**Background**

Warehouses and assembly plants move goods on four-wheeled carts that people push by hand. They need a low-profile, driverless transport vehicle that drives under a cart, couples to it and tows it away, or carries a load on its own top. It works indoors on level concrete, in aisles shared with people, and follows magnetic tape and floor tags that are already laid.

**Goals**

- Tow a 500 kg cart, or carry 150 kg centred on top.
- Start with the cart at 0.25 m/s². Reach 1 m/s towing and 1.4 m/s alone.
- Watch for people ahead in both directions, and stop with the cart within 2 m of a person being detected.
- Turn on the spot inside a 1.25 m circle.
- Work 8 hours per charge, a third each towing, running empty and standing.
- Find the cart's socket while creeping forward, without damage if the cart's frame is in the way.
- Survive a 1.5 kN sideways knock on the coupling, and a person of 80 kg stepping on the top.
- Let staff stop it, operate it and read its charge at one end.
- With a flat battery, let one person uncouple it and push it away.

**Constraints**

- Carts leave 280 mm of height and 680 mm between their wheels. Their socket opens downward at 280 mm, takes a 30 mm pin and needs 25 mm of engagement.
- Tyre friction on the dry floor is 0.6. The floor has 3 mm edges, to be crossed with the full load on top, and humps and dips of 8 mm, on which the vehicle must keep its traction.
- The 48 V charging docks have two sprung contacts, 40 mm apart, standing 23 mm above the floor when free.
- Mass: 130 kg at most.
- Volume: 300 vehicles a year.

**Design reasoning**

## What the carts and the floor ask

The top goes at 265 mm, which leaves 15 mm under a cart, or 13 mm at the rear hood's crown. I put the mass at 105 kg. It may reach 117 kg, so I work the wheel loads with that.

- Starting the cart: 617 kg × 0.25 m/s² + 2% rolling drag (121 N) = 275 N.
- Crossing a 3 mm edge: a 75 mm caster wheel needs a push of 0.43 times its load.
- A step on the top: 80 kg = 785 N.

## Three choices that set the layout

| Choice | Option | At the brief's limits | Result |
|---|---|---|---|
| Wheels | All six fixed to one frame | In an 8 mm dip the drive wheels hang free | Out |
| | Sprung drive wheels, all casters on the frame | The payload rests on the casters: the front pair carries 1,007 N and asks 429 N at an edge; 605 N on the drive wheels grips with 363 N | Out |
| | Rockers, each with a drive wheel and a rear caster | An edge asks 386 N; grip is 570 N | Chosen |
| Drives | Straight gearmotors across the vehicle | 172 mm a side, less 154 mm of motor, brake and encoder, leaves 18 mm for two gear stages | Out |
| | Right-angle gearboxes, motors pointing rearward | Fits | Chosen |
| Coupling | Motor pushes the pin up | The pin meets the cart's frame after 15 mm and stalls the motor | Out |
| | Spring raises the pin, motor pushes it down | The pin waits against the frame with about 85 N | Chosen |

In the second wheel layout, 690 N on the drive wheels would just cross the edge, with no margin, and would leave only about 460 N on the four casters of the empty vehicle. The rockers gain grip from the payload instead.

## Rockers that turn payload into grip

Each rocker pivots 220 mm behind the drive axle. The trailing caster touches the floor 145 mm behind the pivot, so 145/365 = 40% of the pivot's load goes to the drive wheel. A spring adds 16.5 N/mm × 22 mm = 363 N, 110 mm ahead of the pivot.

Empty, the drive wheels carry an estimated 605 N together. Of the 1,472 N payload, 315/535 reaches the pivots, and 40% of that adds 344 N, which makes 950 N.

An 8 mm hump under the drive wheels turns the rockers 1.3° and the frame 0.3° the other way. Buffers stop them at 2.2° with the drive wheels up, and at 2.65° with the drive wheels down.

The rocker is a 32 mm thick aluminium beam. Behind it, a 12 mm S355 arm reaches through the cross member to the caster. At its rear screw hole, 380 N × 126 mm on a 23 × 12 mm section gives 87 MPa.

## Drives

Each motor gives 1.27 Nm × 16 × 0.91 = 18.5 Nm at the wheel, and 55 Nm peak. Starting the cart takes 11 Nm per wheel, and the edge 15.4 Nm. At 3,000 rpm the 160 mm wheels run at 1.57 m/s.

The hub turns in two 6205 bearings, the outer one inside the wheel's dish. The tyre's centre lies 9.5 mm outside the outer bearing, which takes 475 × 40.5/31 = 620 N. The gearbox carries hardly any wheel load.

## A pin that may miss the socket

The 30 mm pin rises 50 mm and enters the socket by 35 mm. Its spring gives 120 N when down and 52 N when up. A crank of 25 mm radius pushes it down with about 2 Nm of the gearmotor's 5 Nm. The worm gear holds it there.

A 1.5 kN knock at the raised tip acts 76 mm above the upper bush's middle: 114 Nm on 2,620 mm³ is 43 MPa. The weakest section is at the 8 mm cross hole for the shoe, where a knock from the side leaves 92 Nm and gives about 64 MPa. Both bushes sit in one block, bored in one stroke, so the pin cannot bind from misaligned seats.

## A hull with large openings

The chassis is a folded 3 mm steel tub with two 4 mm cross members. Wheels, pivot pins and wheel guards all need openings in its walls. If the strips above these windows carried vehicle and payload alone, as a point load at mid-span, 350 Nm would give about 52 MPa.

The deck is 3 mm steel on 16 screws, with three posts under its middle. Both hoods stand on 8 mm aluminium bearers, so that a foot does not rest on plastic alone.

## Pieces and processes at 300 a year

Folding and laser cutting need no dedicated tools, so most of the hull is sheet. Only the hoods and the bezel, with their ribs and hollows, call for a mould; they get draft.

| Pieces | Material | Process |
|---|---|---|
| Tub, cross members, seats, shelves, lugs, battery tray | Steel S235, 3, 4, 8, 8, 6 and 2 mm | Laser, fold where needed, weld, powder coat |
| Deck | Steel S235, 3 mm | Laser, fold, powder coat |
| End covers, side panels | Aluminium 5052, 3 mm | Laser; covers rolled at the corners |
| Wheel guards, wheel housings, cable trays | Aluminium 5052, 2 mm | Laser, fold |
| Hood bearers | Aluminium 5052, 8 mm | Laser, countersink |
| Hood posts | Aluminium 6063 profile | Saw, tap |
| Hoods, bezel | ABS | Injection moulding; front hood and bezel drilled afterwards |
| Rockers, guide block | Aluminium 6061 | Milling |
| Wheel rims, bearing housings | Aluminium 6061 | Turning |
| Caster arms | Steel S355 | Laser, drill |
| Hub shafts, tow pin | 42CrMo4 | Turning; pin hardened, ground, chromed |
| Pivot pins; shoe and crank | C45 | Turning; milling |
| Sensor windows | Acetal | Laser |
| Charging bars on their carrier | Copper on phenolic laminate | Saw, drill |

Bought: motors, gearboxes, brakes, encoders, bearings, tyres, casters, tow gearmotor, battery, controls, scanners and switches.

## Seeing, stopping and being rescued

One safety scanner looks out of each end at about 120 mm height, with a 3 m protective field. The tyres brake the cart with about 370 N: 370/617 = 0.6 m/s². From 1.2 m/s that takes 1.2 m, plus 0.24 m of response. The safety controller therefore holds 1.2 m/s unless the pin is down.

A switch in the left side slot opens the brakes or lowers the pin from a reserve battery. Its 24 V × 1.2 Ah feeds two 8 W brakes for 1.8 hours. The isolator in the right slot has two poles: one cuts the battery, the other the lead from the dock's plus bar, which would otherwise still feed the controls. On the dock, the bars and that lead stay live as far as the isolator, so work on them is done off the dock.

## Leads, assembly and service

Leads run in trays along the walls and through lined windows. Those to the drives hang 80 mm ahead of the pivots, where they move less than 4 mm. No lead goes to a cover or a side panel.

The frame is welded and coated first. Then come the charging bars, floor sensors, tow pin, drives, casters, electronics and battery. Bearers, hoods, covers, panels and deck close it. With a side panel off, a wheel comes out through its arch; with the deck and the strap off, the battery lifts out.

## Check against the brief

- **Tow 500 kg at 0.25 m/s²:** met; 275 N needed, about 355 N of grip.
- **Carry 150 kg centred:** met for casters and tub, with about 450 N on a caster rated for 1,470 N, and 52 of 235 MPa in the walls; the deck's sag is to be tested.
- **Speed:** met; 1.2 m/s towing (1 asked), 1.57 m/s alone (1.4 asked).
- **Watch both ways, stop in 2 m:** met by calculation, 1.44 m; to be tested.
- **Turning circle:** met, 1.13 m of 1.25 m.
- **8 hours:** 1,680 Wh at about 187 W gives 9 hours; to be tested. Towing without a break it lasts about 5.6 hours. The shift takes 1,496 Wh, so a battery aged below 89% has to be replaced.
- **Searching for the socket, engagement:** engagement is met on a level floor, with 35 mm. With the drive wheels and rear casters in a dip and the front casters on a hump, 24.9 of 25 mm are left, so there the pin needs more stroke. A blocked pin presses on the frame with 0.2 MPa, which marks paint at most. Finding the socket is to be tested, since the pin's tip enters only if it passes within about 2.5 mm of the socket's middle.
- **1.5 kN knock:** met for the pin, with about 190 MPa at the cross hole's edge (64 MPa × notch factor 3), where hardened and tempered 42CrMo4 yields above 650 MPa; guide and screws to be tested. This is strength against a knock, not available pull.
- **80 kg step:** to be tested on the hoods; a foot on a rear corner could bring the 8 mm shelf below it to 118 of 235 MPa, where 6 mm would see 209. Within about 75 mm of the rear end, a person lifts the nose. The buffers end that with the front casters about 535 mm × sin 2.65° = 25 mm up, and the vehicle then stands on its other wheels. The nose can drop on a foot afterwards: the rear hood still needs a no-step mark.
- **Staff controls:** met for stopping and operating. The battery meter faces 14° below level and reads poorly from close above; to be tested. The touchscreen therefore shows the charge as well, from the battery's own data.
- **Flat battery:** uncoupling is provided for. The brakes open only while the low switch is held, so whether one person can push the vehicle meanwhile is to be tested; if not, it needs a hold-to-run control on a lead.
- **Cart height and width:** met on a level floor, at 267 of 280 mm and 602 of 680 mm, but missed where a hump and a dip lie half a metre apart under a cart. With the drive wheels and rear casters on an 8 mm hump the rear end reaches 279 mm; with the front casters in a dip at the same time it would touch the cart. A question to the buyer: does the floor have such a place under a cart? If so, the rear hood has to come down by 4 mm, and its bearer, posts and tabs and the rear cover's upper edge have to be worked out to suit; the model doesn't have this. The deck itself clears the cart.
- **Floor:** met for one hump or dip at a time, with 1.6° of 2.2° used (1.7° in reverse), and for edges, with 386 N of 570 N. A hump under the front casters with a dip under the drive wheels takes 1.3° + 1.2° = 2.5°, and is met too. Buffers that stopped the caster arms at 2.2° would take the load off the drive wheels there, so the shelves above them leave 2.65°. Each spring then gives 16.5 N/mm × 4.8 mm = 79 N less, and 38% of that is missing at its drive wheel: 2 × 30 N × 0.6 = 36 N, which leaves about 319 N of grip for the 275 N. The other way round, the buffers on the spring rods press the drive wheels down harder.
- **Tape and tags:** sensors are fitted; to be tested.
- **Dock:** met on a level floor; the bars lie at 20 mm and press the contacts down 3 mm. The end covers pass over the free contacts with only 2 mm, so the floor at the dock must be level. The buyer has to confirm that; otherwise it has to be levelled there, since bars that stand 3 mm higher no longer press on the contacts.
- **Mass:** met; 105 kg estimated of 130 kg, and 117 kg would pass too.
- **300 a year:** the processes are chosen for it; whether the moulds pay is still to be worked out.

Two more weak spots stay open. No safety scanner sees the flanks, so turns are held to 0.3 m/s at the corners and routes must leave 0.5 m beside the vehicle; if the buyer's can't, the flanks need safety sensors, which the model lacks. At a friction of 0.42 it must start the cart at 0.2 m/s², and needs about 2 m to stop. If the buyer's floor can get that slippery, the springs need more preload, and towing has to be held to 1 m/s.

The model that follows is released only with the buyer's answers about floor and routes, and with the open points settled.

design.py (build123d, millimetres) builds the pieces and their assembly, and ends with product, the parts list, where each made piece names the folder of its shop programs. Its other words: bodies: what moves as one, the first standing still; joins: how the copies of a body hold; joints: a tree, each at 0 in the pose drawn; stops: copies that meet at the end of a range; couples: gears, screws, belts and cables; followers: pushed along until they touch; rolls: how it runs on the floor; springs: their two ends; cables: drawn only; order: each copy with the way it comes from, and how far; show: about six seconds of the product at work; along: threaded on before the wire is fixed; carries: the load of its use; yearly: how many are made in a year; spec: the ratings, loads, sizes and flows of such a product; drives: what moves each axis; tools: tool points with their payload; unit: two parts of one bought reducer or screw. Part 1 of 4:

FILE: design.py
"""Driverless underride vehicle with a differential drive and a tow pin. The front faces -y; the origin lies on the floor under the drive axle."""
import math
from functools import cache

from build123d import *


SIDES = ENDS = (-1, 1)  # left and right as one faces the panel; front and rear
UP, DOWN, LEFT, RIGHT, FRONT, REAR = (0, 0, 1), (0, 0, -1), (-1, 0, 0), (1, 0, 0), (0, -1, 0), (0, 1, 0)
ABOVE, BELOW = (Align.CENTER, Align.CENTER, Align.MIN), (Align.CENTER, Align.CENTER, Align.MAX)
CLEAR = {3: 3.4, 4: 4.5, 5: 5.5, 6: 6.6, 8: 9}
PITCH = {3: 0.5, 4: 0.7, 5: 0.8, 6: 1, 8: 1.25}
LEAD_IN = 0.5
TAP_DRILL = {3: 2.5, 4: 3.3, 5: 4.2, 6: 5, 8: 6.8}
SINK = {4: (5, 9), 5: (5.5, 11.2), 6: (6.6, 13.5)}  # hole and mouth for ISO 10642 heads
CLINCH = {4: (5.4, 7.9, 2), 5: (6.4, 8.7, 2), 6: (8.7, 11, 4)}  # hole, body and height of self-clinching nuts

# Skin
HALF_W, HALF_L, CORNER_R = 300, 500, 55
SKIRT_Z, DECK_Z, SKIN = 25, 265, 3
SEAM_Y, KINK_Y, KINK_Z, SEAM_GAP = 362, 324, 104, 1
SLOT_Z, SLOT_END = (110, 142), (387, 394)
SIDE_SLOT_Y = 266
BAND_Z, CHEEK_Y = 255, 388
NOTCH_Z, NOTCH_X = 98, (63, 71)
LIGHT_Z, LIGHT_MIDDLE_X, LIGHT_INNER_X, LIGHT_END_Y = (75, 86), (53, 58), (74, 79), (444, 437)
WINDOW_Z, LAMP_WINDOW_X, REAR_WINDOW_X = (41, 65), (37, 48), (12, 27)
CUTOUT_Z, CUTOUT_X = 164, (178, 220)
REAR_NOTCH_X, REAR_NOTCH_H = (120, 208), 11
DECK_SKIRT_Z, DECK_PLAY, DECK_END, DECK_MIDDLE_Y = 205, 1, 360, 322
FOLD_SLOTS, FOLD_SLOT_W = (-331, -249, -200, -166, -60, 246, 330), 8
VENTS, VENT_H = ((-291, -251), (-244, -223), (-218, -14), (0, 199), (208, 268)), 3
LOCK_Y, LOCK_Z, LOCK_D, LOCK_HOLE = -182, 232, 22, 27
SCREW_LOW_Z, SCREW_HIGH_Z = 42, 168
GUARD_X, GUARD_Z, GUARD_END, GUARD_FLANGE, GUARD_HOLE = 273, (100, 152), 240, 20, 31
SWITCH_X, SWITCH_Y, SWITCH_BRACKET_W, SWITCH_BRACKET_Z = 268, 216, 52, (180, 224)
BUMPER_X, BUMPER_Z, BUMPER_D, BUMPER_H, BUMPER_STUD = 80, 50, 15, 20, 10

# Hoods and operator panel
HOOD_WALL, HOOD_PLAY, HOOD_DRAFT, HOOD_RIM_Z, CONSOLE_Z = 3.5, 1, 1, 251, 158
HOOD_BEVEL, HOOD_TABS, HOOD_TAB_Y = 8, (-200, 0, 200), 342
HOOD_RIB_T, HOOD_RIBS = 2, range(-270, 271, 30)
BEARER_T, BEARER_INSET, BEARER_Y, BEARER_SLOT = 8, 7, (365, 432), 16
BEARER_Z = HOOD_RIM_Z - BEARER_T
CROWN_D, CROWN_H, CROWN_Y = 100, 2, 425
ANTENNA_X, ANTENNA_Y, ANTENNA_D = 212, -431, 36
PANEL_LEAN, PANEL_Y, PANEL_Z = 25, -499, 166
BEZEL_W, BEZEL_H, BEZEL_T, FIELD_SINK = 350, 108, 8, 4
FIELD_W, FIELD_H, FIELD_V = 310, 80, 53
SEAT_U = BEZEL_W / 2 + 2
RIB_U, RIB_H = 158, 12
SCREEN_U, SCREEN_W, SCREEN_H = -89, 128, 76
NICHE_U, NICHE_V, NICHE_FOLD, NICHE_DEPTH, NICHE_WALL = (37, 152), (17, 89), 62, 26, 3
SELECTOR_AT, SOCKET_AT, STOP_AT, STOP_DEPTH, STOP_WELL = (7, 74), (7, 38), (58, 43), 27, 32.5
BUTTON_U, METER_U, METER_PILOT = (94, 125), 98, 1.7
BUTTON_HOLE, KEY_NOTCH_W, KEY_NOTCH_R = 22.3, 3.2, 13  # IEC 60947-5-1, with the notch for a rotary switch's lug
SHIELD = ((9, 14), (50, 79), (41, 96), (11, 105))
SHIELD_T, DIFFUSER_T, DIFFUSER_H = 1.5, 3, 19
STRIP_T, STRIP_H, STRIP_LEGS, STRIP_CARRIER, STRIP_SCREW_X = 3, 12, (12, 11), (37, 16), (17, 31)

# Chassis
TUB_T, FLOOR_Z, WALL_END, WALL_TOP = 3, 32, 386, 250
WALL_X = HALF_W - SKIN  # outer face
LEDGE_X, LEDGE_Y, UNDER_DECK = 272, 245, DECK_Z - SKIN
NOSE_X, NOSE_Y, NOSE_Z = 236, 475, 95
ARCH_X, ARCH_Y, SILL_Z, WALL_WINDOW_Y, WALL_WINDOW_TOP = 202, 85, 72, GUARD_END + 3, 190
WELL_X, WELL_Y, WELL_Z, WELL_FOOT, WELL_FOOT_X, WELL_SLOT = 205.5, 90, 174, 20, (220, 288), (92, 88)  # the wheel housing; its slot's width, and the height of that arc's centre
LIFT_X, LIFT_Y, LIFT_HOLE, WELD_NUT, WELD_NUT_PILOT = 130, 276, 12, (12.5, 17, 8), 1  # for eye bolts DIN 580 M10; hole, flats and height of the weld nut DIN 929
CROSS_T, CROSS_Y, CROSS_END = 4, 255, 358
SIDE_WINDOW, SHELF_WINDOW, SIDE_WINDOW_X, MIDDLE_WINDOW, WINDOW_TOP, WINDOW_R = (128, 105), (128, 76), 214, (220, 40), 240, 12
TRIM_T, TRIM_LIP, TRIM_GROOVE = 1.5, 6, CROSS_T - 0.4
SEAT_T, SEAT_X, SEAT_END, SHELF_T, SHELF_Z = 8, 135, 450, 8, 153
TAB_W, TAB_PLAY, TAB_RELIEF, MEMBER_TAB_X, SEAT_TAB_X, LUG_TAB_Y = 20, 0.2, 1, 120, (150, 260), (125, 225)
LUG_T, LUG_GAP, LUG_TOE, CLIP_GAP = 6, 0.4, 95, 0.6
DECK_POSTS, DECK_POST_D, POST_TAP, WELD_SPIGOT = ((-95, -64), (95, -64), (0, 140)), 20, 10, 16
POST_X, POST_Y, POST_W, POST_THREAD, POST_TOP_THREAD = 170, 395, 40, 18, 14
BATTERY, BATTERY_Y, THIN = (350, 165, 180), -163, 2
PAD, PAD_SQUEEZE = (330, 40, 3), 1
STRAP_H = THIN + BATTERY[2] + PAD[2] - PAD_SQUEEZE
TRAY_Z, TRAY_X, TRAY_L = 192, 205, 360

# Drives
AXLE_Z, TRACK, TYRE_W, RIM_D = 80, 480, 50, 130
PIVOT_Y, PIVOT_Z, PIVOT_D, SWING, DROOP, REAMER_ROOM = 220, 70, 16, 2.2, 2.65, 46  # the drive wheel's way up and down, in degrees
ROCKER_X, ROCKER_T, ROCKER_R, EYE_R, KEEL_Z, BEAM_END = 188, 32, 44, 20, 44, 249
ROCKER_IN, ROCKER_OUT = ROCKER_X - ROCKER_T / 2, ROCKER_X + ROCKER_T / 2
BUSH_D, BUSH_L, BUSH_LIP = 20, 14, 2
LUG_IN, LUG_OUT = ROCKER_IN - BUSH_LIP - LUG_GAP - LUG_T, ROCKER_OUT + BUSH_LIP + LUG_GAP
ARM_T, ARM_START, ARM_SCREW_Y, ARM_TAP, ARM_ROOM = 12, 155, (170, 239), 15, (2, 5)
BUFFER_D, BUFFER_H, BUFFER_STUD = 25, 35, 10
SPRING_Y, SPRING_D, SPRING_WIRE, SPRING_L, SPRING_FREE, SPRING_COILS = 110, 30, 4, 60, 82, 9
ROD_D, ROD_SPIGOT, ROD_HOLE, ROD_THREAD, ROD_RELIEF_D, ROD_RELIEF = 12, 10, 15, 38, 6.2, (4, 7)
CAP_D, CAP_T, CAP_BORE, CAP_SPIGOT, SLEEVE_D, SLEEVE_L = 32, 5, 8.5, (21, 5.5), 20, 50
PILOT_D, GEARBOX_PCD = 60, 75  # gearbox output face
BEARING_BORE, BEARING_D, BEARING_W, SPACER_L = 25, 52, 15, 16  # 6205
BEARING_X = (192, 192 + BEARING_W + SPACER_L)
HOUSING_X, HOUSING_FLANGE, BARREL_D = (186, 240), 8, 62
CLIP_GROOVE_D, CIRCLIP_D = 12, 55  # DIN 6799, size 12; DIN 472, 52 x 2
NUT_THREAD, RELIEF_D, HUB_BORE = (25, 1.5), 22.8, 19.5  # locknut KM5
SHAFT_END, HUB_X, HUB_D, SPIGOT_D, WHEEL_PCD, WEB_T = 181, (242, 252), 64, 30, 46, 8
KEYED_D, KEYED_L, KEY_W, KEY_L, KEYWAY_R = 14, 32, 5, 22, 9.3  # DIN 6885
MOTOR_X, MOTOR_Y, MOTOR_W, MOTOR_L, MOTOR_PCD, MOTOR_PILOT = 80, 65, 60, 100, 70, 50  # 60 mm servo flange
BRAKE_D, BRAKE_L, BRAKE_PILOT, ENCODER_D, ENCODER_L = 56, 30, 36, 38, 24
TAIL_SHAFT, TAIL_FLAT, TAIL_KEY_W, TAIL_KEY_L, TAIL_KEYWAY_R = 10, 4, 3, 12, 6.4  # DIN 6885
RATIO = 16
CASTER_X, CASTER_Y, CASTER_H, CASTER_D, TRAIL, CASTER_PLATE, CASTER_HOLES = 200, 340, 92, 75, 25, 4, (80, 60)
ARM_Z = CASTER_H + ARM_T
SEAT_Z = CASTER_H + SEAT_T
CAP_Z = CASTER_H + SPRING_L
ROD_SHOULDER = CAP_Z - CAP_SPIGOT[1]

# Tow pin: it lies flush with the deck
PIN_Y, PIN_D, PIN_L, STROKE, PIN_PLAY = 290, 30, 208, 50, 0.1
GUIDE_W, GUIDE_Z, GUIDE_SPINE, GUIDE_BORE, GUIDE_BUSH_L, GUIDE_RECESS, GUIDE_SCREW_X, GUIDE_TAP = 60, (107, 229), (25, 41), 34, 20, (40, 5), 21, 18
JAWS = ((GUIDE_Z[0], GUIDE_Z[0] + GUIDE_BUSH_L), (GUIDE_Z[1], GUIDE_Z[1] + GUIDE_BUSH_L + GUIDE_RECESS[1]))
SHOE_T, SHOE_R, SHOE_X = 12, 23, (36, 49)
PIN_BUFFER_D, PIN_BUFFER_T, CROSS_PIN_D, CROSS_PIN_L = 44, 8, 8, 45  # spring pin ISO 8752
SHOE_Z = GUIDE_Z[1] - STROKE - PIN_BUFFER_T - SHOE_T
ROLLER_D, ROLLER_W, ROLLER_GAP, STUD_D, STUD_L, STUD_THREAD = 16, 11, 0.6, 6, 16, 8  # KR16
CRANK_T, CRANK_X, CRANK_HUB, TOW_SHAFT = 10, 50, 11, 8
CRANK_R = STROKE / 2
CRANK_Z = SHOE_Z + SHOE_T + ROLLER_D / 2 + CRANK_R
TOW_MOTOR_X, BRACKET_T = 73, 3
PIN_SPRING_D, PIN_SPRING_WIRE, PIN_SPRING_FREE, PIN_SPRING_COILS = 38, 2.5, 120, 6.5
PIN_SPRING_Z = JAWS[0][1]
PIN_SPRING_L = SHOE_Z - PIN_SPRING_Z

# Electrics and sensors
PLATE_Z, PLATE_T, PLATE_X, PLATE_Y = 145, 3, 150, (-52, 241)
RAIL_Y, RAIL_H, RAIL_L = -5, 7.5, 290  # EN 60715, 35 x 7.5
SAFETY_W, ROUTER_W, COMPUTER_W, END_CLAMP_W = 100, 50, 110, 9.5
ROW = SAFETY_W + ROUTER_W + COMPUTER_W
BOARD_T, BOARD_R, STANDOFF_L, STANDOFF_D = 1.6, 2, 8, 4.2
POWER_BOARD, POWER_BOARD_Y, POWER_HOLES = (220, 70), 85, (105, 60)
LIGHT_BOARD, LIGHT_BOARD_X, LIGHT_HOLES, LIGHT_PLUG_X = (140, 16), (-158, 0, 158), 92, 64.5
SCANNER_Y, SCANNER_PLATE_T = 415, 6
LIDAR_X, LIDAR_Y, LIDAR_D = 252, 420, 48
PANE_Y, PANE_T, TRACK_Y, TAG_Y = 305, 8, 325, -287
CARRIER_Y, CARRIER_SIZE, CARRIER_T, BAR, BAR_X, BAR_RAMP, TERMINAL_L, TERMINAL_ROOM = 10, (108, 132), 5, (20, 100, 12), 20, 30, 25, 16
FLANGE_T, PLUG_D, PLUG_H = 4, 10, 8


# ---------------------------------------------------------------- helpers

def frame(origin, z_dir, x_dir=None):
    return Plane(origin=origin, z_dir=z_dir, x_dir=x_dir).location


def facing(way, points):
    """Screw places: the head looks along way."""
    return [frame(p, way) for p in points]


def within(parents, places):
    return [parent * place for parent in parents for place in places]


def lift(places, z):
    return [place * Pos(0, 0, z) for place in places]


def behind(place, depth):
    return place * Rot(180, 0, 0) * Pos(0, 0, depth)


def far_side(screws, grip):
    """The places of the nuts for these screws."""
    return [behind(screw, grip) for screw in screws]


def grid(dx, dy, z=0):
    return [Pos(x, y, z) for x in sorted({-dx / 2, dx / 2}) for y in sorted({-dy / 2, dy / 2})]


def circle(pcd, count, z=0, start=0):
    return [Rot(0, 0, start + 360 * k / count) * Pos(pcd / 2, 0, z) for k in range(count)]


def seen_from(origin, places):
    return [origin.inverse() * place for place in places]


def drill(places, d, depth, start=0):
    """Holes along the screws at these places, from start below the head."""
    with Locations(*[place * Pos(0, 0, -start) for place in places]):
        Cylinder(d / 2, depth, align=BELOW, mode=Mode.SUBTRACT)


def tap_blind(places, d, depth):
    """Tapped holes with the drill's run-out below them."""
    drill(places, d, depth)
    drill(places, TAP_DRILL[d], depth + 3 * PITCH[d])


def countersink(places, size, depth):
    hole, mouth = SINK[size]
    drill(places, hole, depth)
    with Locations(*places):
        Cone(hole / 2, mouth / 2, (mouth - hole) / 2, align=BELOW, mode=Mode.SUBTRACT)


def tab_slots(places, t, depth):
    """Slots with relieved corners for the tabs of a sheet t thick. Each tab lies along x of its place, and points along -z."""
    with Locations(*places):
        Box(TAB_W + TAB_PLAY, t + TAB_PLAY, depth, align=BELOW, mode=Mode.SUBTRACT)
        with GridLocations(TAB_W + TAB_PLAY, t + TAB_PLAY, 2, 2):
            Cylinder(TAB_RELIEF, depth, align=BELOW, mode=Mode.SUBTRACT)


def about(middle, length):
    return middle - length / 2, middle + length / 2


def disc(d, z0, z1, mode=Mode.ADD):
    with Locations((0, 0, z0)):
        Cylinder(d / 2, z1 - z0, align=ABOVE, mode=mode)


def block(xs, ys, zs, mode=Mode.ADD):
    with Locations((sum(xs) / 2, sum(ys) / 2, sum(zs) / 2)):
        Box(*(abs(b - a) for a, b in (xs, ys, zs)), mode=mode)


def outline(points, plane=Plane.XY):
    """A polygon; a third number rounds that corner."""
    corners = [p[:2] for p in points]
    turning = sum(a[0] * b[1] - a[1] * b[0] for a, b in zip(corners, corners[1:] + corners[:1]))
    with BuildSketch(plane) as sketch:
        Polygon(*(corners if turning > 0 else corners[::-1]), align=None)
        for x, y, r in (p for p in points if len(p) == 3):
            fillet(sketch.vertices().sort_by_distance((x, y, 0))[0], r)
    return sketch.sketch


def both_sides(points):
    return [*points, *[(-p[0], *p[1:]) for p in points[::-1]]]


def trapezoid(half_widths, heights):
    return both_sides(list(zip(half_widths, heights)))


def window(xs, ys, r, plane=Plane.XY):
    return outline([(xs[0], ys[0], r), (xs[1], ys[0], r), (xs[1], ys[1], r), (xs[0], ys[1], r)], plane)


def folded(points, t, r, plane):
    """Section of sheet with one face along the points, folded square; the metal lies to the left."""
    ways = [(Vector(*b) - Vector(*a)).normalized() for a, b in zip(points, points[1:])]
    lefts = [Vector(-w.Y, w.X) * t for w in ways]
    near, far = [points[0]], [tuple(Vector(*points[0]) + lefts[0])[:2]]
    for k, p in enumerate(points[1:-1]):
        inward = ways[k].cross(ways[k + 1]).Z > 0
        near.append((*p, r + t * inward))
        far.append((*tuple(Vector(*p) + lefts[k] + lefts[k + 1])[:2], r + t * (not inward)))
    return outline([*near, points[-1], tuple(Vector(*points[-1]) + lefts[-1])[:2], *far[::-1]], plane)


def turned(profile):
    """The half section of a round piece, from (diameter, z) pairs."""
    return outline([(d / 2, *rest) for d, *rest in profile], Plane.XZ)


def hexagon(flats, z=0):
    with BuildSketch(Plane.XY.offset(z)) as sketch:
        RegularPolygon(flats / 2, 6, major_radius=False)
    return sketch.sketch


def mouths(builder):
    """The rims of the bores in the top and the bottom face."""
    faces = builder.faces().sort_by(Axis.Z)
    return [edge for face in (faces[0], faces[-1]) for wire in face.inner_wires() for edge in wire.edges()]


def plugs(ports, z, d=PLUG_D):
    with Locations(*[(x, y, z) for x, y in ports.values()]):
        Cylinder(d / 2, PLUG_H, align=ABOVE)


def seam(z):
    """Distance from the middle to the seam between the grey side and the teal cheek."""
    return KINK_Y + (SEAM_Y - KINK_Y) * (z - KINK_Z) / ((DECK_Z if z > KINK_Z else SKIRT_Z) - KINK_Z)


# ---------------------------------------------------------------- places

CORNERS = [(s, e) for e in ENDS for s in SIDES]
END = {-1: Rot(0, 0, 180), 1: Pos(0, 0, 0)}  # pieces of both ends are drawn at the rear
AT_END = list(END.values())
AT_SIDE = [Rot(0, 0, 180), Pos(0, 0, 0)]  # pieces of both sides are drawn on the right
LEAN = math.radians(PANEL_LEAN)
PANEL_WAY = (0, -math.cos(LEAN), math.sin(LEAN))
PANEL = frame((0, PANEL_Y, PANEL_Z), PANEL_WAY, RIGHT)
FACETS = [PANEL * frame((s * SEAT_U, 0, -BEZEL_T), (-s, 0, 1), (1, 0, s)) for s in SIDES]
NICHE_SLOPE = NICHE_DEPTH - FIELD_SINK
NICHE_FLOOR = frame((0, (NICHE_V[0] + NICHE_FOLD) / 2, -FIELD_SINK - NICHE_SLOPE / 2), (0, NICHE_SLOPE, NICHE_FOLD - NICHE_V[0]), RIGHT)
NICHE_ROOF = frame((0, (NICHE_V[1] + NICHE_FOLD) / 2, -FIELD_SINK - NICHE_SLOPE / 2), (0, -NICHE_SLOPE, NICHE_V[1] - NICHE_FOLD), RIGHT)
SELECTOR, SOCKET, STOP = Pos(*SELECTOR_AT, -FIELD_SINK), Pos(*SOCKET_AT, -FIELD_SINK), Pos(*STOP_AT, -STOP_DEPTH)
SWITCH_LUG = Pos(0, KEY_NOTCH_R - KEY_NOTCH_W / 2)
BUTTONS = [NICHE_FLOOR * Pos(u, 0, 0) for u in BUTTON_U]
RING_NUTS = [*[p * Pos(0, 0, FIELD_SINK - BEZEL_T) for p in (SELECTOR, SOCKET)], *[p * Pos(0, 0, -NICHE_WALL) for p in (STOP, *BUTTONS)]]
METER, SCREEN = NICHE_ROOF * Pos(METER_U, 0, 0), Pos(SCREEN_U, FIELD_V, -BEZEL_T)
METER_SCREWS = grid(72, 15, 2)
SCREEN_SCREWS = [p * Rot(180, 0, 0) for p in grid(92, 90, -3)]
BEZEL_SCREWS = [Pos(0, FIELD_V, 0) * p * Rot(180, 0, 0) for p in grid(337, 70, -BEZEL_T - HOOD_WALL)]
BEZEL_INSERTS = [*[p * Pos(0, 0, -HOOD_WALL) for p in BEZEL_SCREWS], *[SCREEN * p * Pos(0, 0, -3) for p in SCREEN_SCREWS]]

SIDE_SCREW_AT = [(y, z) for y in (-322, 322) for z in (SCREW_LOW_Z, SCREW_HIGH_Z)] + [(y, SCREW_LOW_Z) for y in (-173, 173)]
SIDE_SCREWS = [frame((s * HALF_W, y, z), (s, 0, 0)) for s in SIDES for y, z in SIDE_SCREW_AT]
COVER_SCREWS = [frame((s * HALF_W, e * y, z), (s, 0, 0)) for s in SIDES for e in ENDS for y, z in ((377, SCREW_LOW_Z), (368, SCREW_HIGH_Z))]
LOCKS = [frame((s * HALF_W, LOCK_Y, LOCK_Z), (s, 0, 0)) for s in SIDES]
DECK_END_SCREWS = facing(UP, [(s * x, y, DECK_Z) for s in SIDES for x, y in ((80, 342), (266, 305))])
DECK_MIDDLE_SCREW = Pos(0, DECK_MIDDLE_Y, DECK_Z)  # at the front only
DECK_SIDE_SCREWS = facing(UP, [(s * 281, y, DECK_Z) for s in SIDES for y in (-50, 150)])
DECK_SCREWS = [*within(AT_END, DECK_END_SCREWS), END[-1] * DECK_MIDDLE_SCREW, *DECK_SIDE_SCREWS, *facing(UP, [(x, y, DECK_Z) for x, y in DECK_POSTS])]
HOOD_SCREWS = facing(UP, [(x, HOOD_TAB_Y, UNDER_DECK) for x in HOOD_TABS])
BUMPERS = within(AT_END, facing(REAR, [(s * BUMPER_X, NOSE_Y, BUMPER_Z) for s in SIDES]))
RESCUE, ISOLATOR = within(AT_SIDE, [frame((SWITCH_X, -SWITCH_Y, sum(GUARD_Z) / 2), RIGHT, REAR)])
ISOLATOR_SCREWS = circle(44, 2, start=45)
SWITCH_BRACKET_SCREWS = facing(RIGHT, [(WALL_X, s * 15 - SWITCH_Y, SWITCH_BRACKET_Z[1] - 12) for s in SIDES])
LIFT_POINTS = [Pos(s * LIFT_X, LIFT_Y, DECK_Z) for s in SIDES]
ANTENNAS = [Pos(s * ANTENNA_X, ANTENNA_Y, DECK_Z) for s in SIDES]

SIDE_WINDOWS, SHELF_WINDOWS = ([frame((s * SIDE_WINDOW_X, CROSS_Y - CROSS_T / 2, WINDOW_TOP - height / 2), FRONT, RIGHT) for s in SIDES] for _, height in (SIDE_WINDOW, SHELF_WINDOW))
BATTERY_WINDOW = frame((0, CROSS_Y - CROSS_T / 2, WINDOW_TOP - MIDDLE_WINDOW[1] / 2), FRONT, RIGHT)
CASTERS = [Pos(s * CASTER_X, e * CASTER_Y, CASTER_H) for s, e in CORNERS]
CASTER_SCREWS = [p * Rot(180, 0, 0) for p in grid(*CASTER_HOLES, -CASTER_PLATE)]
CASTER_AXLE = Pos(0, TRAIL, CASTER_D / 2 - CASTER_H)
SEATS, ARMS, SHELVES = ([frame((s * CASTER_X, e * CASTER_Y, top - t / 2), (0, 0, s * e), (s, 0, 0)) for s in SIDES] for e, top, t in ((-1, SEAT_Z, SEAT_T), (1, ARM_Z, ARM_T), (1, SHELF_Z, SHELF_T)))
LUG_X = [s * (x + LUG_T / 2) for s in SIDES for x in (LUG_IN, LUG_OUT)]
POSTS = [Pos(s * POST_X, e * POST_Y, SEAT_Z if e < 0 else SHELF_Z) for s, e in CORNERS]
POST_SCREWS = [behind(post, t) for post, t in zip(POSTS, (SEAT_T, SEAT_T, SHELF_T, SHELF_T))]
BEARER_SCREWS = [Pos(s * POST_X, POST_Y, HOOD_RIM_Z) for s in SIDES]
LIGHT_CORNERS = [frame((s * (HALF_W - CORNER_R), e * (HALF_L - CORNER_R), sum(LIGHT_Z) / 2), (0, 0, s * e), (s, 0, 0)) for s, e in CORNERS]
STRIP_R = NOSE_Y + THIN - (HALF_L - CORNER_R)
STRIP_SCREWS = facing(REAR, [(-x, STRIP_R, 0) for x in STRIP_SCREW_X])
LIDARS = [Pos(s * LIDAR_X, -LIDAR_Y, SEAT_Z) for s in SIDES]
LIDAR_SCREWS = grid(44, 44, 6)

AXLES = [frame((0, 0, AXLE_Z), (s, 0, 0), REAR) for s in SIDES]  # z runs outward along the axle
PIVOTS = [frame((0, PIVOT_Y, PIVOT_Z), (s, 0, 0), REAR) for s in SIDES]
MOTORS = [frame((s * MOTOR_X, MOTOR_Y, AXLE_Z), REAR, (s, 0, 0)) for s in SIDES]
ROCKERS = [frame((s * ROCKER_X, 0, AXLE_Z), RIGHT, REAR) for s in SIDES]
ARM_SCREWS = [Pos(s * ROCKER_X, y, ARM_Z) for s in SIDES for y in ARM_SCREW_Y]
DROOP_BUFFERS, RODS = [Pos(s * ROCKER_X, CASTER_Y, ARM_Z) for s in SIDES], [Pos(s * ROCKER_X, SPRING_Y, 0) for s in SIDES]
BEAM_TAPS, BEAM_HOLE = seen_from(ROCKERS[1], lift(ARM_SCREWS[2:], -ARM_T)), seen_from(ROCKERS[1], lift(RODS[1:], CASTER_H))
WELL_SCREWS = [Pos(x, e * (WELL_Y + 12), FLOOR_Z + THIN) for e in ENDS for x in (WELL_FOOT_X[0] + 10, WELL_FOOT_X[1] - 26)]
GEARBOX_SCREWS = circle(GEARBOX_PCD, 4, ROCKER_OUT + HOUSING_FLANGE, 45)
WHEEL_SCREWS = circle(WHEEL_PCD, 5, HUB_X[1] + WEB_T)
MOTOR_SCREWS = circle(MOTOR_PCD, 4, 7, 45)
BRAKE_SCREWS = circle(47, 3, MOTOR_L + BRAKE_L, 60)
ENCODER_SCREWS = circle(46, 2, MOTOR_L + BRAKE_L + 2, 90)
BRAKE_SET, ENCODER_SET = frame((0, TAIL_SHAFT / 2 + 4, MOTOR_L + 12), REAR), frame((-TAIL_FLAT - 4, 0, MOTOR_L + BRAKE_L + 7), LEFT)

GUIDE = Pos(0, PIN_Y, 0)
GUIDE_SCREWS = facing(FRONT, [(s * GUIDE_SCREW_X, CROSS_Y - CROSS_T - PIN_Y, sum(jaw) / 2) for jaw in JAWS for s in SIDES])
SHOE = Pos(0, PIN_Y, SHOE_Z)
SHOE_HOLE, PIN_HOLE = frame((-SHOE_R, 0, SHOE_T / 2), LEFT), frame((-PIN_D / 2, 0, SHOE_Z + SHOE_T / 2 - DECK_Z), LEFT)
TOW_MOTOR = frame((TOW_MOTOR_X, PIN_Y, CRANK_Z), LEFT, REAR)
TOW_MOTOR_SCREWS = [Pos(10, 0, 0) * p for p in grid(40, 28, BRACKET_T)]
CRANK = frame((CRANK_X + CRANK_T, PIN_Y, CRANK_Z), LEFT, DOWN)
CRANK_SCREW = frame((-CRANK_HUB, 0, CRANK_T / 2), LEFT)
ROLLER = CRANK * Pos(CRANK_R, 0, CRANK_T)
BRACKET_SCREWS = facing(FRONT, [(TOW_MOTOR_X + 22, CROSS_Y - CROSS_T, CRANK_Z + dz) for dz in (-20, 20)])
PIN_SWITCHES = facing(REAR, [(-12, CROSS_Y - 0.5, SHOE_Z + dz) for dz in (1, SHOE_T / 2 + STROKE)])

PLATE = Pos(0, 0, PLATE_Z)
PILLARS = [Pos(s * 142, y, 0) for s in SIDES for y in (-43, 231)]
RAIL = Pos(0, RAIL_Y, PLATE_Z)
RAIL_SCREWS = grid(250, 0, 1)
SAFETY, ROUTER, COMPUTER = (RAIL * Pos(x - ROW / 2, 0, RAIL_H) for x in (SAFETY_W / 2, SAFETY_W + ROUTER_W / 2, ROW - COMPUTER_W / 2))
END_CLAMPS = within([RAIL], grid(ROW + END_CLAMP_W, 0, RAIL_H))
SERVOS = [Pos(s * 80, 183, PLATE_Z) for s in SIDES]
SERVO_SCREWS = grid(56, 100, FLANGE_T)
POWER = Pos(0, POWER_BOARD_Y, PLATE_Z - PLATE_T + STANDOFF_L)
POWER_SCREWS = [Pos(k * POWER_HOLES[0], 0) * p for k in (-1, 0, 1) for p in grid(0, POWER_HOLES[1], BOARD_T)]
LIGHTS = [frame((x, NOSE_Y - TUB_T + STANDOFF_L, sum(LIGHT_Z) / 2), REAR, LEFT) for x in LIGHT_BOARD_X]
LIGHT_SCREWS = grid(LIGHT_HOLES, 0, BOARD_T)
LAMP = frame((0, -NOSE_Y, sum(WINDOW_Z) / 2 + 1), FRONT, RIGHT)
LAMP_SCREWS = grid(104, 0, FLANGE_T)
FUSES, MAIN_CONTACTOR, CHARGE_CONTACTOR = (frame((x, -CROSS_Y, 150), FRONT, RIGHT) for x in (0, -100, 100))
PRECHARGE, WAKE_UP = (frame((s * 92, -CROSS_Y, 96), FRONT, RIGHT) for s in SIDES)
FUSE_SCREWS, CONTACTOR_SCREWS, BYPASS_SCREWS = grid(108, 0, FLANGE_T), grid(0, 60, FLANGE_T), grid(66, 0, FLANGE_T)
SWITCHGEAR_SCREWS = [*within([FUSES], FUSE_SCREWS), *within([MAIN_CONTACTOR, CHARGE_CONTACTOR], CONTACTOR_SCREWS), *within([PRECHARGE, WAKE_UP], BYPASS_SCREWS)]
CONVERTER, SOUNDER, RESERVE = Pos(-248, -190, FLOOR_Z), Pos(240, -190, FLOOR_Z), Pos(-242, 157, FLOOR_Z)
CONVERTER_SCREWS, SOUNDER_SCREWS, RESERVE_SCREWS = grid(36, 100, FLANGE_T), grid(0, 80, FLANGE_T), grid(0, 76, FLANGE_T)
BATTERY_AT = Pos(0, BATTERY_Y, FLOOR_Z + THIN)
STRAP = Pos(0, BATTERY_Y, FLOOR_Z)
STRAP_SCREWS = grid(BATTERY[0] + 36, 26, THIN)
SCANNER_PLATE = Pos(0, SCANNER_Y, FLOOR_Z)
SCANNER = SCANNER_PLATE * Pos(0, 0, SCANNER_PLATE_T)
SCANNER_PLATE_SCREWS, SCANNER_SCREWS = grid(124, 76, SCANNER_PLATE_T), [p * Rot(180, 0, 0) for p in grid(70, 70)]
PANE = Pos(0, PANE_Y, FLOOR_Z)
PANE_SCREWS = grid(204, 76, PANE_T)
TRACK_SENSOR, TAG_READER = Pos(0, TRACK_Y, FLOOR_Z + PANE_T), Pos(0, TAG_Y, FLOOR_Z + PANE_T)
TRACK_SCREWS, TAG_SCREWS = grid(164, 0, FLANGE_T), grid(92, 0, FLANGE_T)
CARRIER = Pos(0, CARRIER_Y, FLOOR_Z)
CARRIER_SCREWS = grid(90, 100, CARRIER_T)
BARS = [CARRIER * Pos(s * BAR_X, 0, 0) for s in SIDES]
TERMINAL, BAR_SCREWS = behind(Pos(), BAR[2]), grid(0, 44, CARRIER_T)
TRAY_SCREWS = facing(RIGHT, [(WALL_X, y, TRAY_Z + 20) for y in (-140, 140)])

# Sheet that is thinner than its screw has clinch nuts
FLOOR_SCREWS = [*within([CONVERTER], CONVERTER_SCREWS), *within([SOUNDER], SOUNDER_SCREWS), *within([RESERVE], RESERVE_SCREWS)]
TUB_NUTS = [*far_side([*SIDE_SCREWS, *COVER_SCREWS, *LOCKS], SKIN + TUB_T), *far_side([*within([LAMP], LAMP_SCREWS), *FLOOR_SCREWS], FLANGE_T + TUB_T),
            *far_side(within(AT_END, within([PANE], PANE_SCREWS)), PANE_T + TUB_T), *far_side(within([CARRIER], CARRIER_SCREWS), CARRIER_T + TUB_T), *far_side(BUMPERS, TUB_T),
            *far_side([*within(AT_SIDE, WELL_SCREWS), *within(LIGHT_CORNERS, STRIP_SCREWS)], THIN + TUB_T)]
LEDGE_NUTS = far_side(DECK_SIDE_SCREWS, SKIN + TUB_T)
FLOOR_NUTS = [*far_side(within([STRAP], STRAP_SCREWS), THIN + TUB_T), *far_side(within(AT_END, within([SCANNER_PLATE], SCANNER_PLATE_SCREWS)), SCANNER_PLATE_T + TUB_T)]
PLATE_NUTS = [*far_side(within([RAIL], RAIL_SCREWS), 1 + PLATE_T), *far_side(within(SERVOS, SERVO_SCREWS), FLANGE_T + PLATE_T)]
TRAY_NUTS, BRACKET_NUTS = far_side(TRAY_SCREWS, TUB_T + THIN), far_side(BRACKET_SCREWS, CROSS_T + BRACKET_T)
SWITCH_BRACKET_NUTS = far_side(SWITCH_BRACKET_SCREWS, TUB_T + BRACKET_T)

# Plugs on the bought units and on the power board, as (x, y) on each
SAFETY_PORTS = dict(front=(-35, -30), rear=(-35, 30), stop=(-10, -30), green=(15, -30), red=(15, -10), main=(-35, -10), charge=(40, -30),
                    left=(-35, 10), right=(15, 30), supply=(-10, 30), channel_1=(40, 30), link=(40, 10), channel_2=(40, -10), precharge=(-10, -10), low=(-10, 10), high=(15, 10))
ROUTER_PORTS = dict(left_aerial=(-10, -30), right_aerial=(10, -30), left_lidar=(-10, -10), right_lidar=(10, -10), screen=(-10, 10), link=(10, 10), supply=(-10, 30), socket=(10, 30))
COMPUTER_PORTS = dict(lan=(-40, 10), safety=(-40, -10), supply=(-40, 30), outputs=(-15, 30), can=(10, 30), rear_track=(35, 30),
                      front_track=(35, -10), tag=(35, -30), battery=(-15, -30), meter=(10, -30))
SERVO_PORTS = dict(plus=(-20, -30), minus=(20, -30), motor=(-20, 30), encoder=(20, 30), safe=(0, -15), can_in=(-20, 5), can_out=(20, 5), logic=(0, 18))
FUSE_PORTS = dict(main=(-35, 20), battery=(-10, 20), converter=(10, 20), charge=(35, 20),
                  left_minus=(-40, -20), converter_minus=(-20, -20), battery_minus=(0, -20), right_minus=(20, -20), charge_minus=(40, -20))
CONTACTOR_PORTS = dict(line=(0, 15), load=(-10, -10), second=(10, -10), coil=(-15, 5), bypass=(15, 5))
PRECHARGE_PORTS, WAKE_UP_PORTS, RESERVE_PORTS = dict(contactor=(15, 0), coil=(-15, 0)), dict(battery=(-18, 0), out=(0, 0), dock=(18, 0)), dict(charge=(0, -18), out=(0, 18))
CONVERTER_PORTS = dict(plus=(-25, -25), minus=(0, -25), out=(25, 25))
BATTERY_PORTS = dict(plus=(-10, -45), minus=(10, -45))
POWER_PORTS = {name: (-90 + 20 * k, y) for y, row in (
    (20, ("left_brake", "right_brake", "rescue", "channel_1", "tow", "channel_2", "rear_lights", "front_lights", "lamp", "sounder")),
    (-20, (None, "supply", "reserve", "left_logic", "safety", "router", "screen", "right_logic", "computer", "control"))) for k, name in enumerate(row) if name}


# ---------------------------------------------------------------- chassis

def make_tub():
    bottom, bend = FLOOR_Z - TUB_T, 2 * TUB_T
    with BuildPart() as tub:
        extrude(folded([(-LEDGE_X, UNDER_DECK), (-WALL_X, UNDER_DECK), (-WALL_X, bottom), (WALL_X, bottom), (WALL_X, UNDER_DECK), (LEDGE_X, UNDER_DECK)], TUB_T, TUB_T, Plane.XZ), WALL_END, both=True)
        extrude(folded([(-NOSE_Y, NOSE_Z), (-NOSE_Y, bottom), (NOSE_Y, bottom), (NOSE_Y, NOSE_Z)], TUB_T, TUB_T, Plane.YZ), NOSE_X, both=True)
        for e in ENDS:
            extrude(outline(trapezoid((WALL_X - bend, NOSE_X), (e * WALL_END, e * (NOSE_Y - bend))), Plane.XY.offset(bottom)), TUB_T)
            block((-HALF_W, HALF_W), (e * LEDGE_Y, e * HALF_L), (WALL_TOP, DECK_Z), Mode.SUBTRACT)
        # Windows behind the side slots, and one through which the rear scanner's base is seen
        extrude(window((-WALL_WINDOW_Y, WALL_WINDOW_Y), (SILL_Z, WALL_WINDOW_TOP), 12, Plane.YZ), HALF_W, both=True, mode=Mode.SUBTRACT)
        extrude(window((-30, 30), (47, 68), 4, Plane.XZ), -HALF_L, mode=Mode.SUBTRACT)
        # Arches through which the wheels come off
        for s in SIDES:
            extrude(window((s * ARCH_X, s * (HALF_W + 20)), (-ARCH_Y, ARCH_Y), 10, Plane.XY.offset(bottom)), SILL_Z - bottom, mode=Mode.SUBTRACT)
        # Notches through which the lugs are reamed and the pivot pins go in
        extrude(window(about(PIVOT_Y, REAMER_ROOM), (PIVOT_Z - REAMER_ROOM / 2, GUARD_Z[0]), 10, Plane.YZ), HALF_W, both=True, mode=Mode.SUBTRACT)
        # Openings for casters, floor sensors and charging bars
        with BuildSketch(Plane.XY.offset(bottom)):
            with GridLocations(2 * CASTER_X, 2 * CASTER_Y, 2, 2):
                Circle(74)
            with GridLocations(0, 2 * PANE_Y, 1, 2):
                RectangleRounded(180, 72, 8)
            with Locations((0, CARRIER_Y)):
                RectangleRounded(2 * BAR_X + BAR[0] + 12, BAR[1] + 12, 6)
        extrude(amount=TUB_T, mode=Mode.SUBTRACT)
        tab_slots(within(AT_END, [Pos(s * MEMBER_TAB_X, CROSS_Y - CROSS_T / 2, FLOOR_Z) for s in SIDES]), CROSS_T, TUB_T)
        tab_slots([frame((x, y, FLOOR_Z), UP, REAR) for x in LUG_X for y in LUG_TAB_Y], LUG_T, TUB_T)
        drill([*TUB_NUTS, *LEDGE_NUTS], CLINCH[4][0], TUB_T)
        drill(FLOOR_NUTS, CLINCH[5][0], TUB_T)
        countersink(within(AT_SIDE, [*TRAY_SCREWS, *SWITCH_BRACKET_SCREWS]), 4, TUB_T)
        drill(lift(PILLARS, FLOOR_Z), CLEAR[5], TUB_T)
        drill([Pos(x, y, FLOOR_Z) for x, y in DECK_POSTS], WELD_SPIGOT, TUB_T)
        drill(lift(RODS, FLOOR_Z), ROD_SPIGOT, TUB_T)
        drill(within(AT_END, within(LIGHTS, LIGHT_SCREWS)), STANDOFF_D, STANDOFF_L + BOARD_T)
    return tub.part


def cable_window(size, place=Pos(), grown=0):
    half_w, half_h = (length / 2 + grown for length in size)
    return window((-half_w, half_w), (-half_h, half_h), WINDOW_R + grown, Plane(place))


def cross_member(windows, size, seat_top, seat_t):
    """What both cross members share, drawn at the rear: a web with tabs, cable windows and slots for two seats or shelves, and a flange under the deck with two lifting points."""
    inner, web = WALL_X - TUB_T, Plane.XZ.offset(-CROSS_Y)
    with BuildPart() as member:
        extrude(folded([(CROSS_END, UNDER_DECK), (CROSS_Y - CROSS_T, UNDER_DECK), (CROSS_Y - CROSS_T, FLOOR_Z)], CROSS_T, CROSS_T, Plane.YZ), inner, both=True)
        for s in SIDES:
            block((s * (inner - 4), s * inner), (0, HALF_L), (WALL_TOP - 4, DECK_Z), Mode.SUBTRACT)
            extrude(outline([(s * inner, FLOOR_Z), (s * (inner - 8), FLOOR_Z), (s * inner, FLOOR_Z + 8)], web), CROSS_T, mode=Mode.SUBTRACT)
            block(about(s * MEMBER_TAB_X, TAB_W), (CROSS_Y - CROSS_T, CROSS_Y), (FLOOR_Z - TUB_T, FLOOR_Z))
        for place in windows:
            extrude(cable_window(size, place), CROSS_T / 2, both=True, mode=Mode.SUBTRACT)
        tab_slots([frame((s * x, CROSS_Y, seat_top - seat_t / 2), REAR, RIGHT) for s in SIDES for x in SEAT_TAB_X], seat_t, CROSS_T)
        drill(DECK_END_SCREWS, 4, CROSS_T, SKIN)
        drill(LIFT_POINTS, WELD_NUT[0], CROSS_T, SKIN)
        countersink(HOOD_SCREWS, 4, CROSS_T)
    return member.part


def make_front_member():
    with BuildPart() as member:
        add(cross_member(SIDE_WINDOWS, SIDE_WINDOW, SEAT_Z, SEAT_T))
        extrude(cable_window(MIDDLE_WINDOW, BATTERY_WINDOW), CROSS_T / 2, both=True, mode=Mode.SUBTRACT)
        # With the deck off, a hand reaches fuses and contactors through the flange; a tongue takes the deck's middle screw
        far = HOOD_TAB_Y - 14
        opening = both_sides([(110, CROSS_Y + 15, WINDOW_R), (110, far, WINDOW_R), (12, far, 4), (12, DECK_MIDDLE_Y - 10, 8)])
        extrude(outline(opening, Plane.XY.offset(UNDER_DECK)), -CROSS_T, mode=Mode.SUBTRACT)
        drill([DECK_MIDDLE_SCREW], 4, CROSS_T, SKIN)
        drill(seen_from(END[-1], SWITCHGEAR_SCREWS), 4, CROSS_T, FLANGE_T)
    return member.part


def make_rear_member():
    with BuildPart() as member:
        add(cross_member(SHELF_WINDOWS, SHELF_WINDOW, SHELF_Z, SHELF_T))
        # The caster arms swing in these windows
        for s in SIDES:
            extrude(window(about(s * ROCKER_X, ROCKER_T + 2 * ARM_ROOM[0]), (CASTER_H - ARM_ROOM[1], ARM_Z + ARM_ROOM[1]), 2, Plane.XZ.offset(-CROSS_Y)), CROSS_T, mode=Mode.SUBTRACT)
        drill([Pos(0, PIN_Y, UNDER_DECK)], PIN_D + 4, CROSS_T)
        drill(within([GUIDE], GUIDE_SCREWS), CLEAR[8], CROSS_T)
        drill(BRACKET_SCREWS, CLEAR[6], CROSS_T)
        drill(PIN_SWITCHES, 8, CROSS_T + 1, -0.5)  # M8 x 1
    return member.part


def make_edge_trim(size):
    """A U-section that lines a cable window, and grips its edge."""
    with BuildPart() as trim:
        extrude(cable_window(size), TRIM_GROOVE / 2, both=True)
        for s in SIDES:
            extrude(cable_window(size, Pos(0, 0, s * TRIM_GROOVE / 2), TRIM_LIP), s * TRIM_T)
        extrude(cable_window(size, grown=-TRIM_T), CROSS_T, both=True, mode=Mode.SUBTRACT)
    return trim.part


def corner_plate(far_edge, t):
    """A plate in the corner of web and wall, with two tabs and a hole for a hood post. It is drawn about the swivel axis of the rear right corner; turned over, it serves the left."""
    wall, middle = WALL_X - TUB_T, Pos(-CASTER_X, -CASTER_Y)
    with BuildPart() as plate:
        extrude(outline([(SEAT_X, CROSS_Y), (wall - 8, CROSS_Y), (wall, CROSS_Y + 8), (wall, WALL_END), *far_edge, (SEAT_X, POST_Y + 22, 10)], Plane(middle)), t / 2, both=True)
        with Locations(middle):
            for x in SEAT_TAB_X:
                block(about(x, TAB_W), (CROSS_Y - CROSS_T, CROSS_Y), about(0, t))
        drill([middle * Pos(POST_X, POST_Y, t / 2)], CLEAR[8], t)
    return plate.part


def make_caster_seat():
    x, top = LIDAR_X + 30, Pos(-CASTER_X, -CASTER_Y, SEAT_T / 2)
    with BuildPart() as seat:
        add(corner_plate([(x, WALL_END + 12), (x, SEAT_END, 6), (x - 62, SEAT_END, 6)], SEAT_T))
        drill(grid(*CASTER_HOLES, SEAT_T / 2), 8, SEAT_T)
        drill(within([top * Pos(LIDAR_X, LIDAR_Y, 0)], LIDAR_SCREWS), 4, SEAT_T, 6)
    return seat.part


def make_corner_shelf():
    """It backs the lugs, carries a hood post, and ends the caster arm's way up."""
    return corner_plate([(POST_X + 24, POST_Y + 22, 10)], SHELF_T)

def make_pivot_lug():
    """x runs to the rear from the pivot and y up. It stands in the floor on two tabs, and its toe stiffens the floor beside the spring's rod."""
    toe, web, foot, top = LUG_TOE - PIVOT_Y, CROSS_Y - CROSS_T - PIVOT_Y, FLOOR_Z - PIVOT_Z, SHELF_Z - PIVOT_Z
    with BuildPart() as lug:
        extrude(outline([(toe, foot), (web - 6, foot), (web, foot + 6), (web, top), (web - 20, top, 10), (toe, foot + 20, 6)]), LUG_T)
        for y in LUG_TAB_Y:
            block(about(y - PIVOT_Y, TAB_W), (foot - TUB_T, foot), (0, LUG_T))
        disc(PIVOT_D, 0, LUG_T, Mode.SUBTRACT)
    return lug.part


def weld_spigot(hole):
    """The profile of a foot that stands in a hole of the floor."""
    d = hole - TAB_PLAY
    return [(0, -TUB_T), (d - 2 * LEAD_IN, -TUB_T), (d, LEAD_IN - TUB_T), (d, 0)]


def make_deck_post():
    length = UNDER_DECK - FLOOR_Z
    with BuildPart() as post:
        revolve(turned([*weld_spigot(WELD_SPIGOT), (DECK_POST_D, 0), (DECK_POST_D, length), (0, length)]), Axis.Z)
        tap_blind([Pos(0, 0, length)], 4, POST_TAP)
    return post.part


def make_battery_tray():
    half = BATTERY[1] / 2 + 0.5 + THIN
    with BuildPart() as tray:
        extrude(folded([(-half, 30), (-half, 0), (half, 0), (half, 30)], THIN, THIN, Plane.YZ), BATTERY[0] / 2 - 6, both=True)
    return tray.part


def make_battery_strap():
    leg, top = BATTERY[0] / 2 + 0.5, STRAP_H
    with BuildPart() as strap:
        extrude(folded([(-leg - 27, 0), (-leg, 0), (-leg, top), (leg, top), (leg, 0), (leg + 27, 0)], THIN, THIN, Plane.XZ), 22, both=True)
        drill(STRAP_SCREWS, CLEAR[5], THIN)
    return strap.part


def make_strap_pad():
    """Squeezed by a third between strap and battery."""
    with BuildPart() as pad:
        Box(*PAD, align=BELOW)
    return pad.part


def make_cable_tray():
    wall = WALL_X - TUB_T
    with BuildPart() as tray:
        extrude(folded([(TRAY_X, TRAY_Z + 14), (TRAY_X, TRAY_Z), (wall, TRAY_Z), (wall, TRAY_Z + 32)], THIN, THIN, Plane.XZ), TRAY_L / 2, both=True)
        drill(TRAY_NUTS, CLINCH[4][0], THIN)
        with Locations((0, 0, TRAY_Z)), Locations(((TRAY_X + wall) / 2, 0, 0)), GridLocations(50, 80, 2, 5):
            Box(4, 10, THIN, align=ABOVE, mode=Mode.SUBTRACT)  # slots for cable ties
    return tray.part


def make_wheel_housing():
    """It closes the right wheel's arch to the inside: roof, two walls on feet, and an inboard wall that is slotted for the hub. Turned round, it serves the left."""
    wall, foot, (x0, x1), (slot, slot_z) = WALL_X - TUB_T - 0.5, WELL_Y + WELL_FOOT, WELL_FOOT_X, WELL_SLOT
    start, relief = WELL_X + THIN + 0.5, 2 * THIN + 1
    hat = [(foot, FLOOR_Z + THIN), (WELL_Y, FLOOR_Z + THIN), (WELL_Y, WELL_Z)]
    with BuildPart() as housing:
        extrude(folded(both_sides(hat), THIN, THIN, Plane.YZ.offset(start)), wall - start)
        for xs in ((start, x0), (x1, wall)):
            block(xs, (-foot, foot), (FLOOR_Z, FLOOR_Z + relief), Mode.SUBTRACT)
        block((start, WELL_X + relief), (-foot, foot), (WELL_Z - relief, WELL_Z), Mode.SUBTRACT)
        extrude(folded([(WELL_X + relief, WELL_Z), (WELL_X, WELL_Z), (WELL_X, FLOOR_Z + 0.5)], THIN, THIN, Plane.XZ), WELL_Y - relief, both=True)
        block((WELL_X, WELL_X + THIN), (-WELL_Y, WELL_Y), (FLOOR_Z + 0.5, WELL_Z - relief))
        with BuildSketch(Plane.YZ.offset(WELL_X)):
            with Locations((0, FLOOR_Z)):
                SlotCenterToCenter(2 * (slot_z - FLOOR_Z), slot, rotation=90)
        extrude(amount=THIN, mode=Mode.SUBTRACT)
        # The wheel guard passes through both walls
        extrude(window((GUARD_X - 2 * THIN, HALF_W), (GUARD_Z[0] - 2 * THIN, GUARD_Z[1] + 2 * THIN), 4, Plane.XZ), foot, both=True, mode=Mode.SUBTRACT)
        drill(WELL_SCREWS, CLEAR[4], THIN)
    return housing.part


def make_switch_bracket():
    """It hangs on the tub's wall behind the wheel guard, and serves both switches: the rescue switch's lug lies in its notch, and the isolator is screwed to it."""
    wall, (step, top) = WALL_X - TUB_T, SWITCH_BRACKET_Z
    with BuildPart() as bracket:
        extrude(folded([(SWITCH_X, GUARD_Z[0]), (SWITCH_X, step), (wall, step), (wall, top)], BRACKET_T, BRACKET_T, Plane.XZ.offset(SWITCH_Y)), SWITCH_BRACKET_W / 2, both=True)
        with Locations(ISOLATOR):
            disc(BUTTON_HOLE, -BRACKET_T, 0, Mode.SUBTRACT)
            block(about(0, KEY_NOTCH_W), (0, KEY_NOTCH_R), (-BRACKET_T, 0), Mode.SUBTRACT)
        drill(within([ISOLATOR], ISOLATOR_SCREWS), CLEAR[4], BRACKET_T)
        drill(SWITCH_BRACKET_NUTS, CLINCH[4][0], BRACKET_T)
    return bracket.part


def post_section():
    with BuildSketch() as section:
        RectangleRounded(POST_W, POST_W, 7)
        with GridLocations(21, 21, 2, 2):
            Circle(6.5, mode=Mode.SUBTRACT)
    return section.sketch


def hood_post(foot):
    with BuildPart() as post:
        extrude(post_section(), BEARER_Z - foot)
        tap_blind([Rot(180, 0, 0)], 8, POST_THREAD)
        tap_blind([Pos(0, 0, BEARER_Z - foot)], 6, POST_TOP_THREAD)
    return post.part


def make_hood_post():
    """Bright aluminium profile, seen through the scan slot."""
    return hood_post(SEAT_Z)


def make_rear_post():
    return hood_post(SHELF_Z)


def bearer(far_edge=()):
    """It lies on two posts, and reaches out under the hood's ribs and the rim of both corners."""
    x, y = HALF_W - BEARER_INSET, HALF_L - BEARER_INSET
    with BuildPart() as plate:
        extrude(outline(both_sides([(x, BEARER_Y[0], 4), (x, y, CORNER_R - BEARER_INSET), *far_edge]), Plane.XY.offset(BEARER_Z)), BEARER_T)
        countersink(BEARER_SCREWS, 6, BEARER_T)
    return plate.part


def make_hood_bearer():
    """The front one is cut back round the console. Each antenna stands on it, astride a slot for its lead."""
    (x0, x1), root, y = about(ANTENNA_X, BEARER_SLOT), -ANTENNA_Y - BEARER_SLOT / 2, HALF_L - BEARER_INSET
    return bearer([(x1 + 20, y, 4), (x1, y - 15, 4), (x1, root, 6), (x0, root, 6), (x0, BEARER_Y[1] + 30, 3), (x0 - 26, BEARER_Y[1], 6)])


def make_rear_bearer():
    return bearer()


# ---------------------------------------------------------------- skin

def end_cover():
    """The teal wrap-around cover with what both ends share, drawn at the rear."""
    side = [(seam(z) + SEAM_GAP / 2, z) for z in (DECK_Z, KINK_Z, SKIRT_Z)]
    tangent, beyond, face = HALF_L - CORNER_R, HALF_L + 1, Plane.XZ.offset(-HALF_L)
    with BuildPart() as cover:
        with BuildSketch(Plane.XY.offset(SKIRT_Z)):
            RectangleRounded(2 * HALF_W, 2 * HALF_L, CORNER_R)
            RectangleRounded(2 * (HALF_W - SKIN), 2 * (HALF_L - SKIN), CORNER_R - SKIN, mode=Mode.SUBTRACT)
        extrude(amount=DECK_Z - SKIRT_Z)
        extrude(outline([*side, (beyond, SKIRT_Z), (beyond, BAND_Z), (tangent, BAND_Z), (CHEEK_Y, DECK_Z)], Plane.YZ), HALF_W + 1, both=True, mode=Mode.INTERSECT)
        # Scan slot with its notch
        extrude(outline([*zip(SLOT_END, SLOT_Z), (beyond, SLOT_Z[1]), (beyond, SLOT_Z[0])], Plane.YZ), HALF_W + 1, both=True, mode=Mode.SUBTRACT)
        extrude(outline(trapezoid(NOTCH_X, (NOTCH_Z, SLOT_Z[0])), face), SKIN, mode=Mode.SUBTRACT)
        # Three light windows; the outer ones run round the corners
        extrude(outline(trapezoid(LIGHT_MIDDLE_X, LIGHT_Z), face), SKIN, mode=Mode.SUBTRACT)
        for s in SIDES:
            flat = HALF_W - CORNER_R
            extrude(outline([*zip((s * x for x in LIGHT_INNER_X), LIGHT_Z), (s * flat, LIGHT_Z[1]), (s * flat, LIGHT_Z[0])], face), SKIN, mode=Mode.SUBTRACT)
            extrude(outline([*zip(LIGHT_END_Y, LIGHT_Z), (beyond, LIGHT_Z[1]), (beyond, LIGHT_Z[0])], Plane.YZ.offset(s * flat)), s * (CORNER_R + 1), mode=Mode.SUBTRACT)
        countersink([p for p in COVER_SCREWS if p.position.Y > 0], 4, SKIN)
    return cover.part


def make_front_cover():
    face = Plane.XZ.offset(-HALF_L)
    with BuildPart() as cover:
        add(end_cover())
        extrude(outline(trapezoid(CUTOUT_X, (CUTOUT_Z, BAND_Z)), face), SKIN, mode=Mode.SUBTRACT)
        extrude(outline(trapezoid(LAMP_WINDOW_X, WINDOW_Z), face), SKIN, mode=Mode.SUBTRACT)
    return cover.part


def make_rear_cover():
    face, (near, far) = Plane.XZ.offset(-HALF_L), REAR_NOTCH_X
    with BuildPart() as cover:
        add(end_cover())
        extrude(outline(trapezoid(REAR_WINDOW_X, (WINDOW_Z[0] - 8, WINDOW_Z[1])), face), SKIN, mode=Mode.SUBTRACT)
        for s in SIDES:
            top = SKIRT_Z + REAR_NOTCH_H
            extrude(outline([(s * near, SKIRT_Z), (s * (near + 6), top), (s * (far - 6), top), (s * far, SKIRT_Z)], face), SKIN, mode=Mode.SUBTRACT)
    return cover.part


def make_left_panel():
    top, plane = DECK_SKIRT_Z - SEAM_GAP, Plane.YZ.offset(-HALF_W)
    with BuildPart() as panel:
        extrude(outline(both_sides([(seam(z) - SEAM_GAP / 2, z) for z in (SKIRT_Z, KINK_Z, top)]), plane), SKIN)
        block((-HALF_W, HALF_W), (-SIDE_SLOT_Y, SIDE_SLOT_Y), SLOT_Z, Mode.SUBTRACT)
        for span in VENTS:
            block((-HALF_W, HALF_W), span, (top - VENT_H, top), Mode.SUBTRACT)
        countersink([p for p in SIDE_SCREWS if p.position.X < 0], 4, SKIN)
    return panel.part


def make_right_panel():
    with BuildPart() as panel:
        add(mirror(make_left_panel(), Plane.YZ, mode=Mode.PRIVATE))
    return panel.part
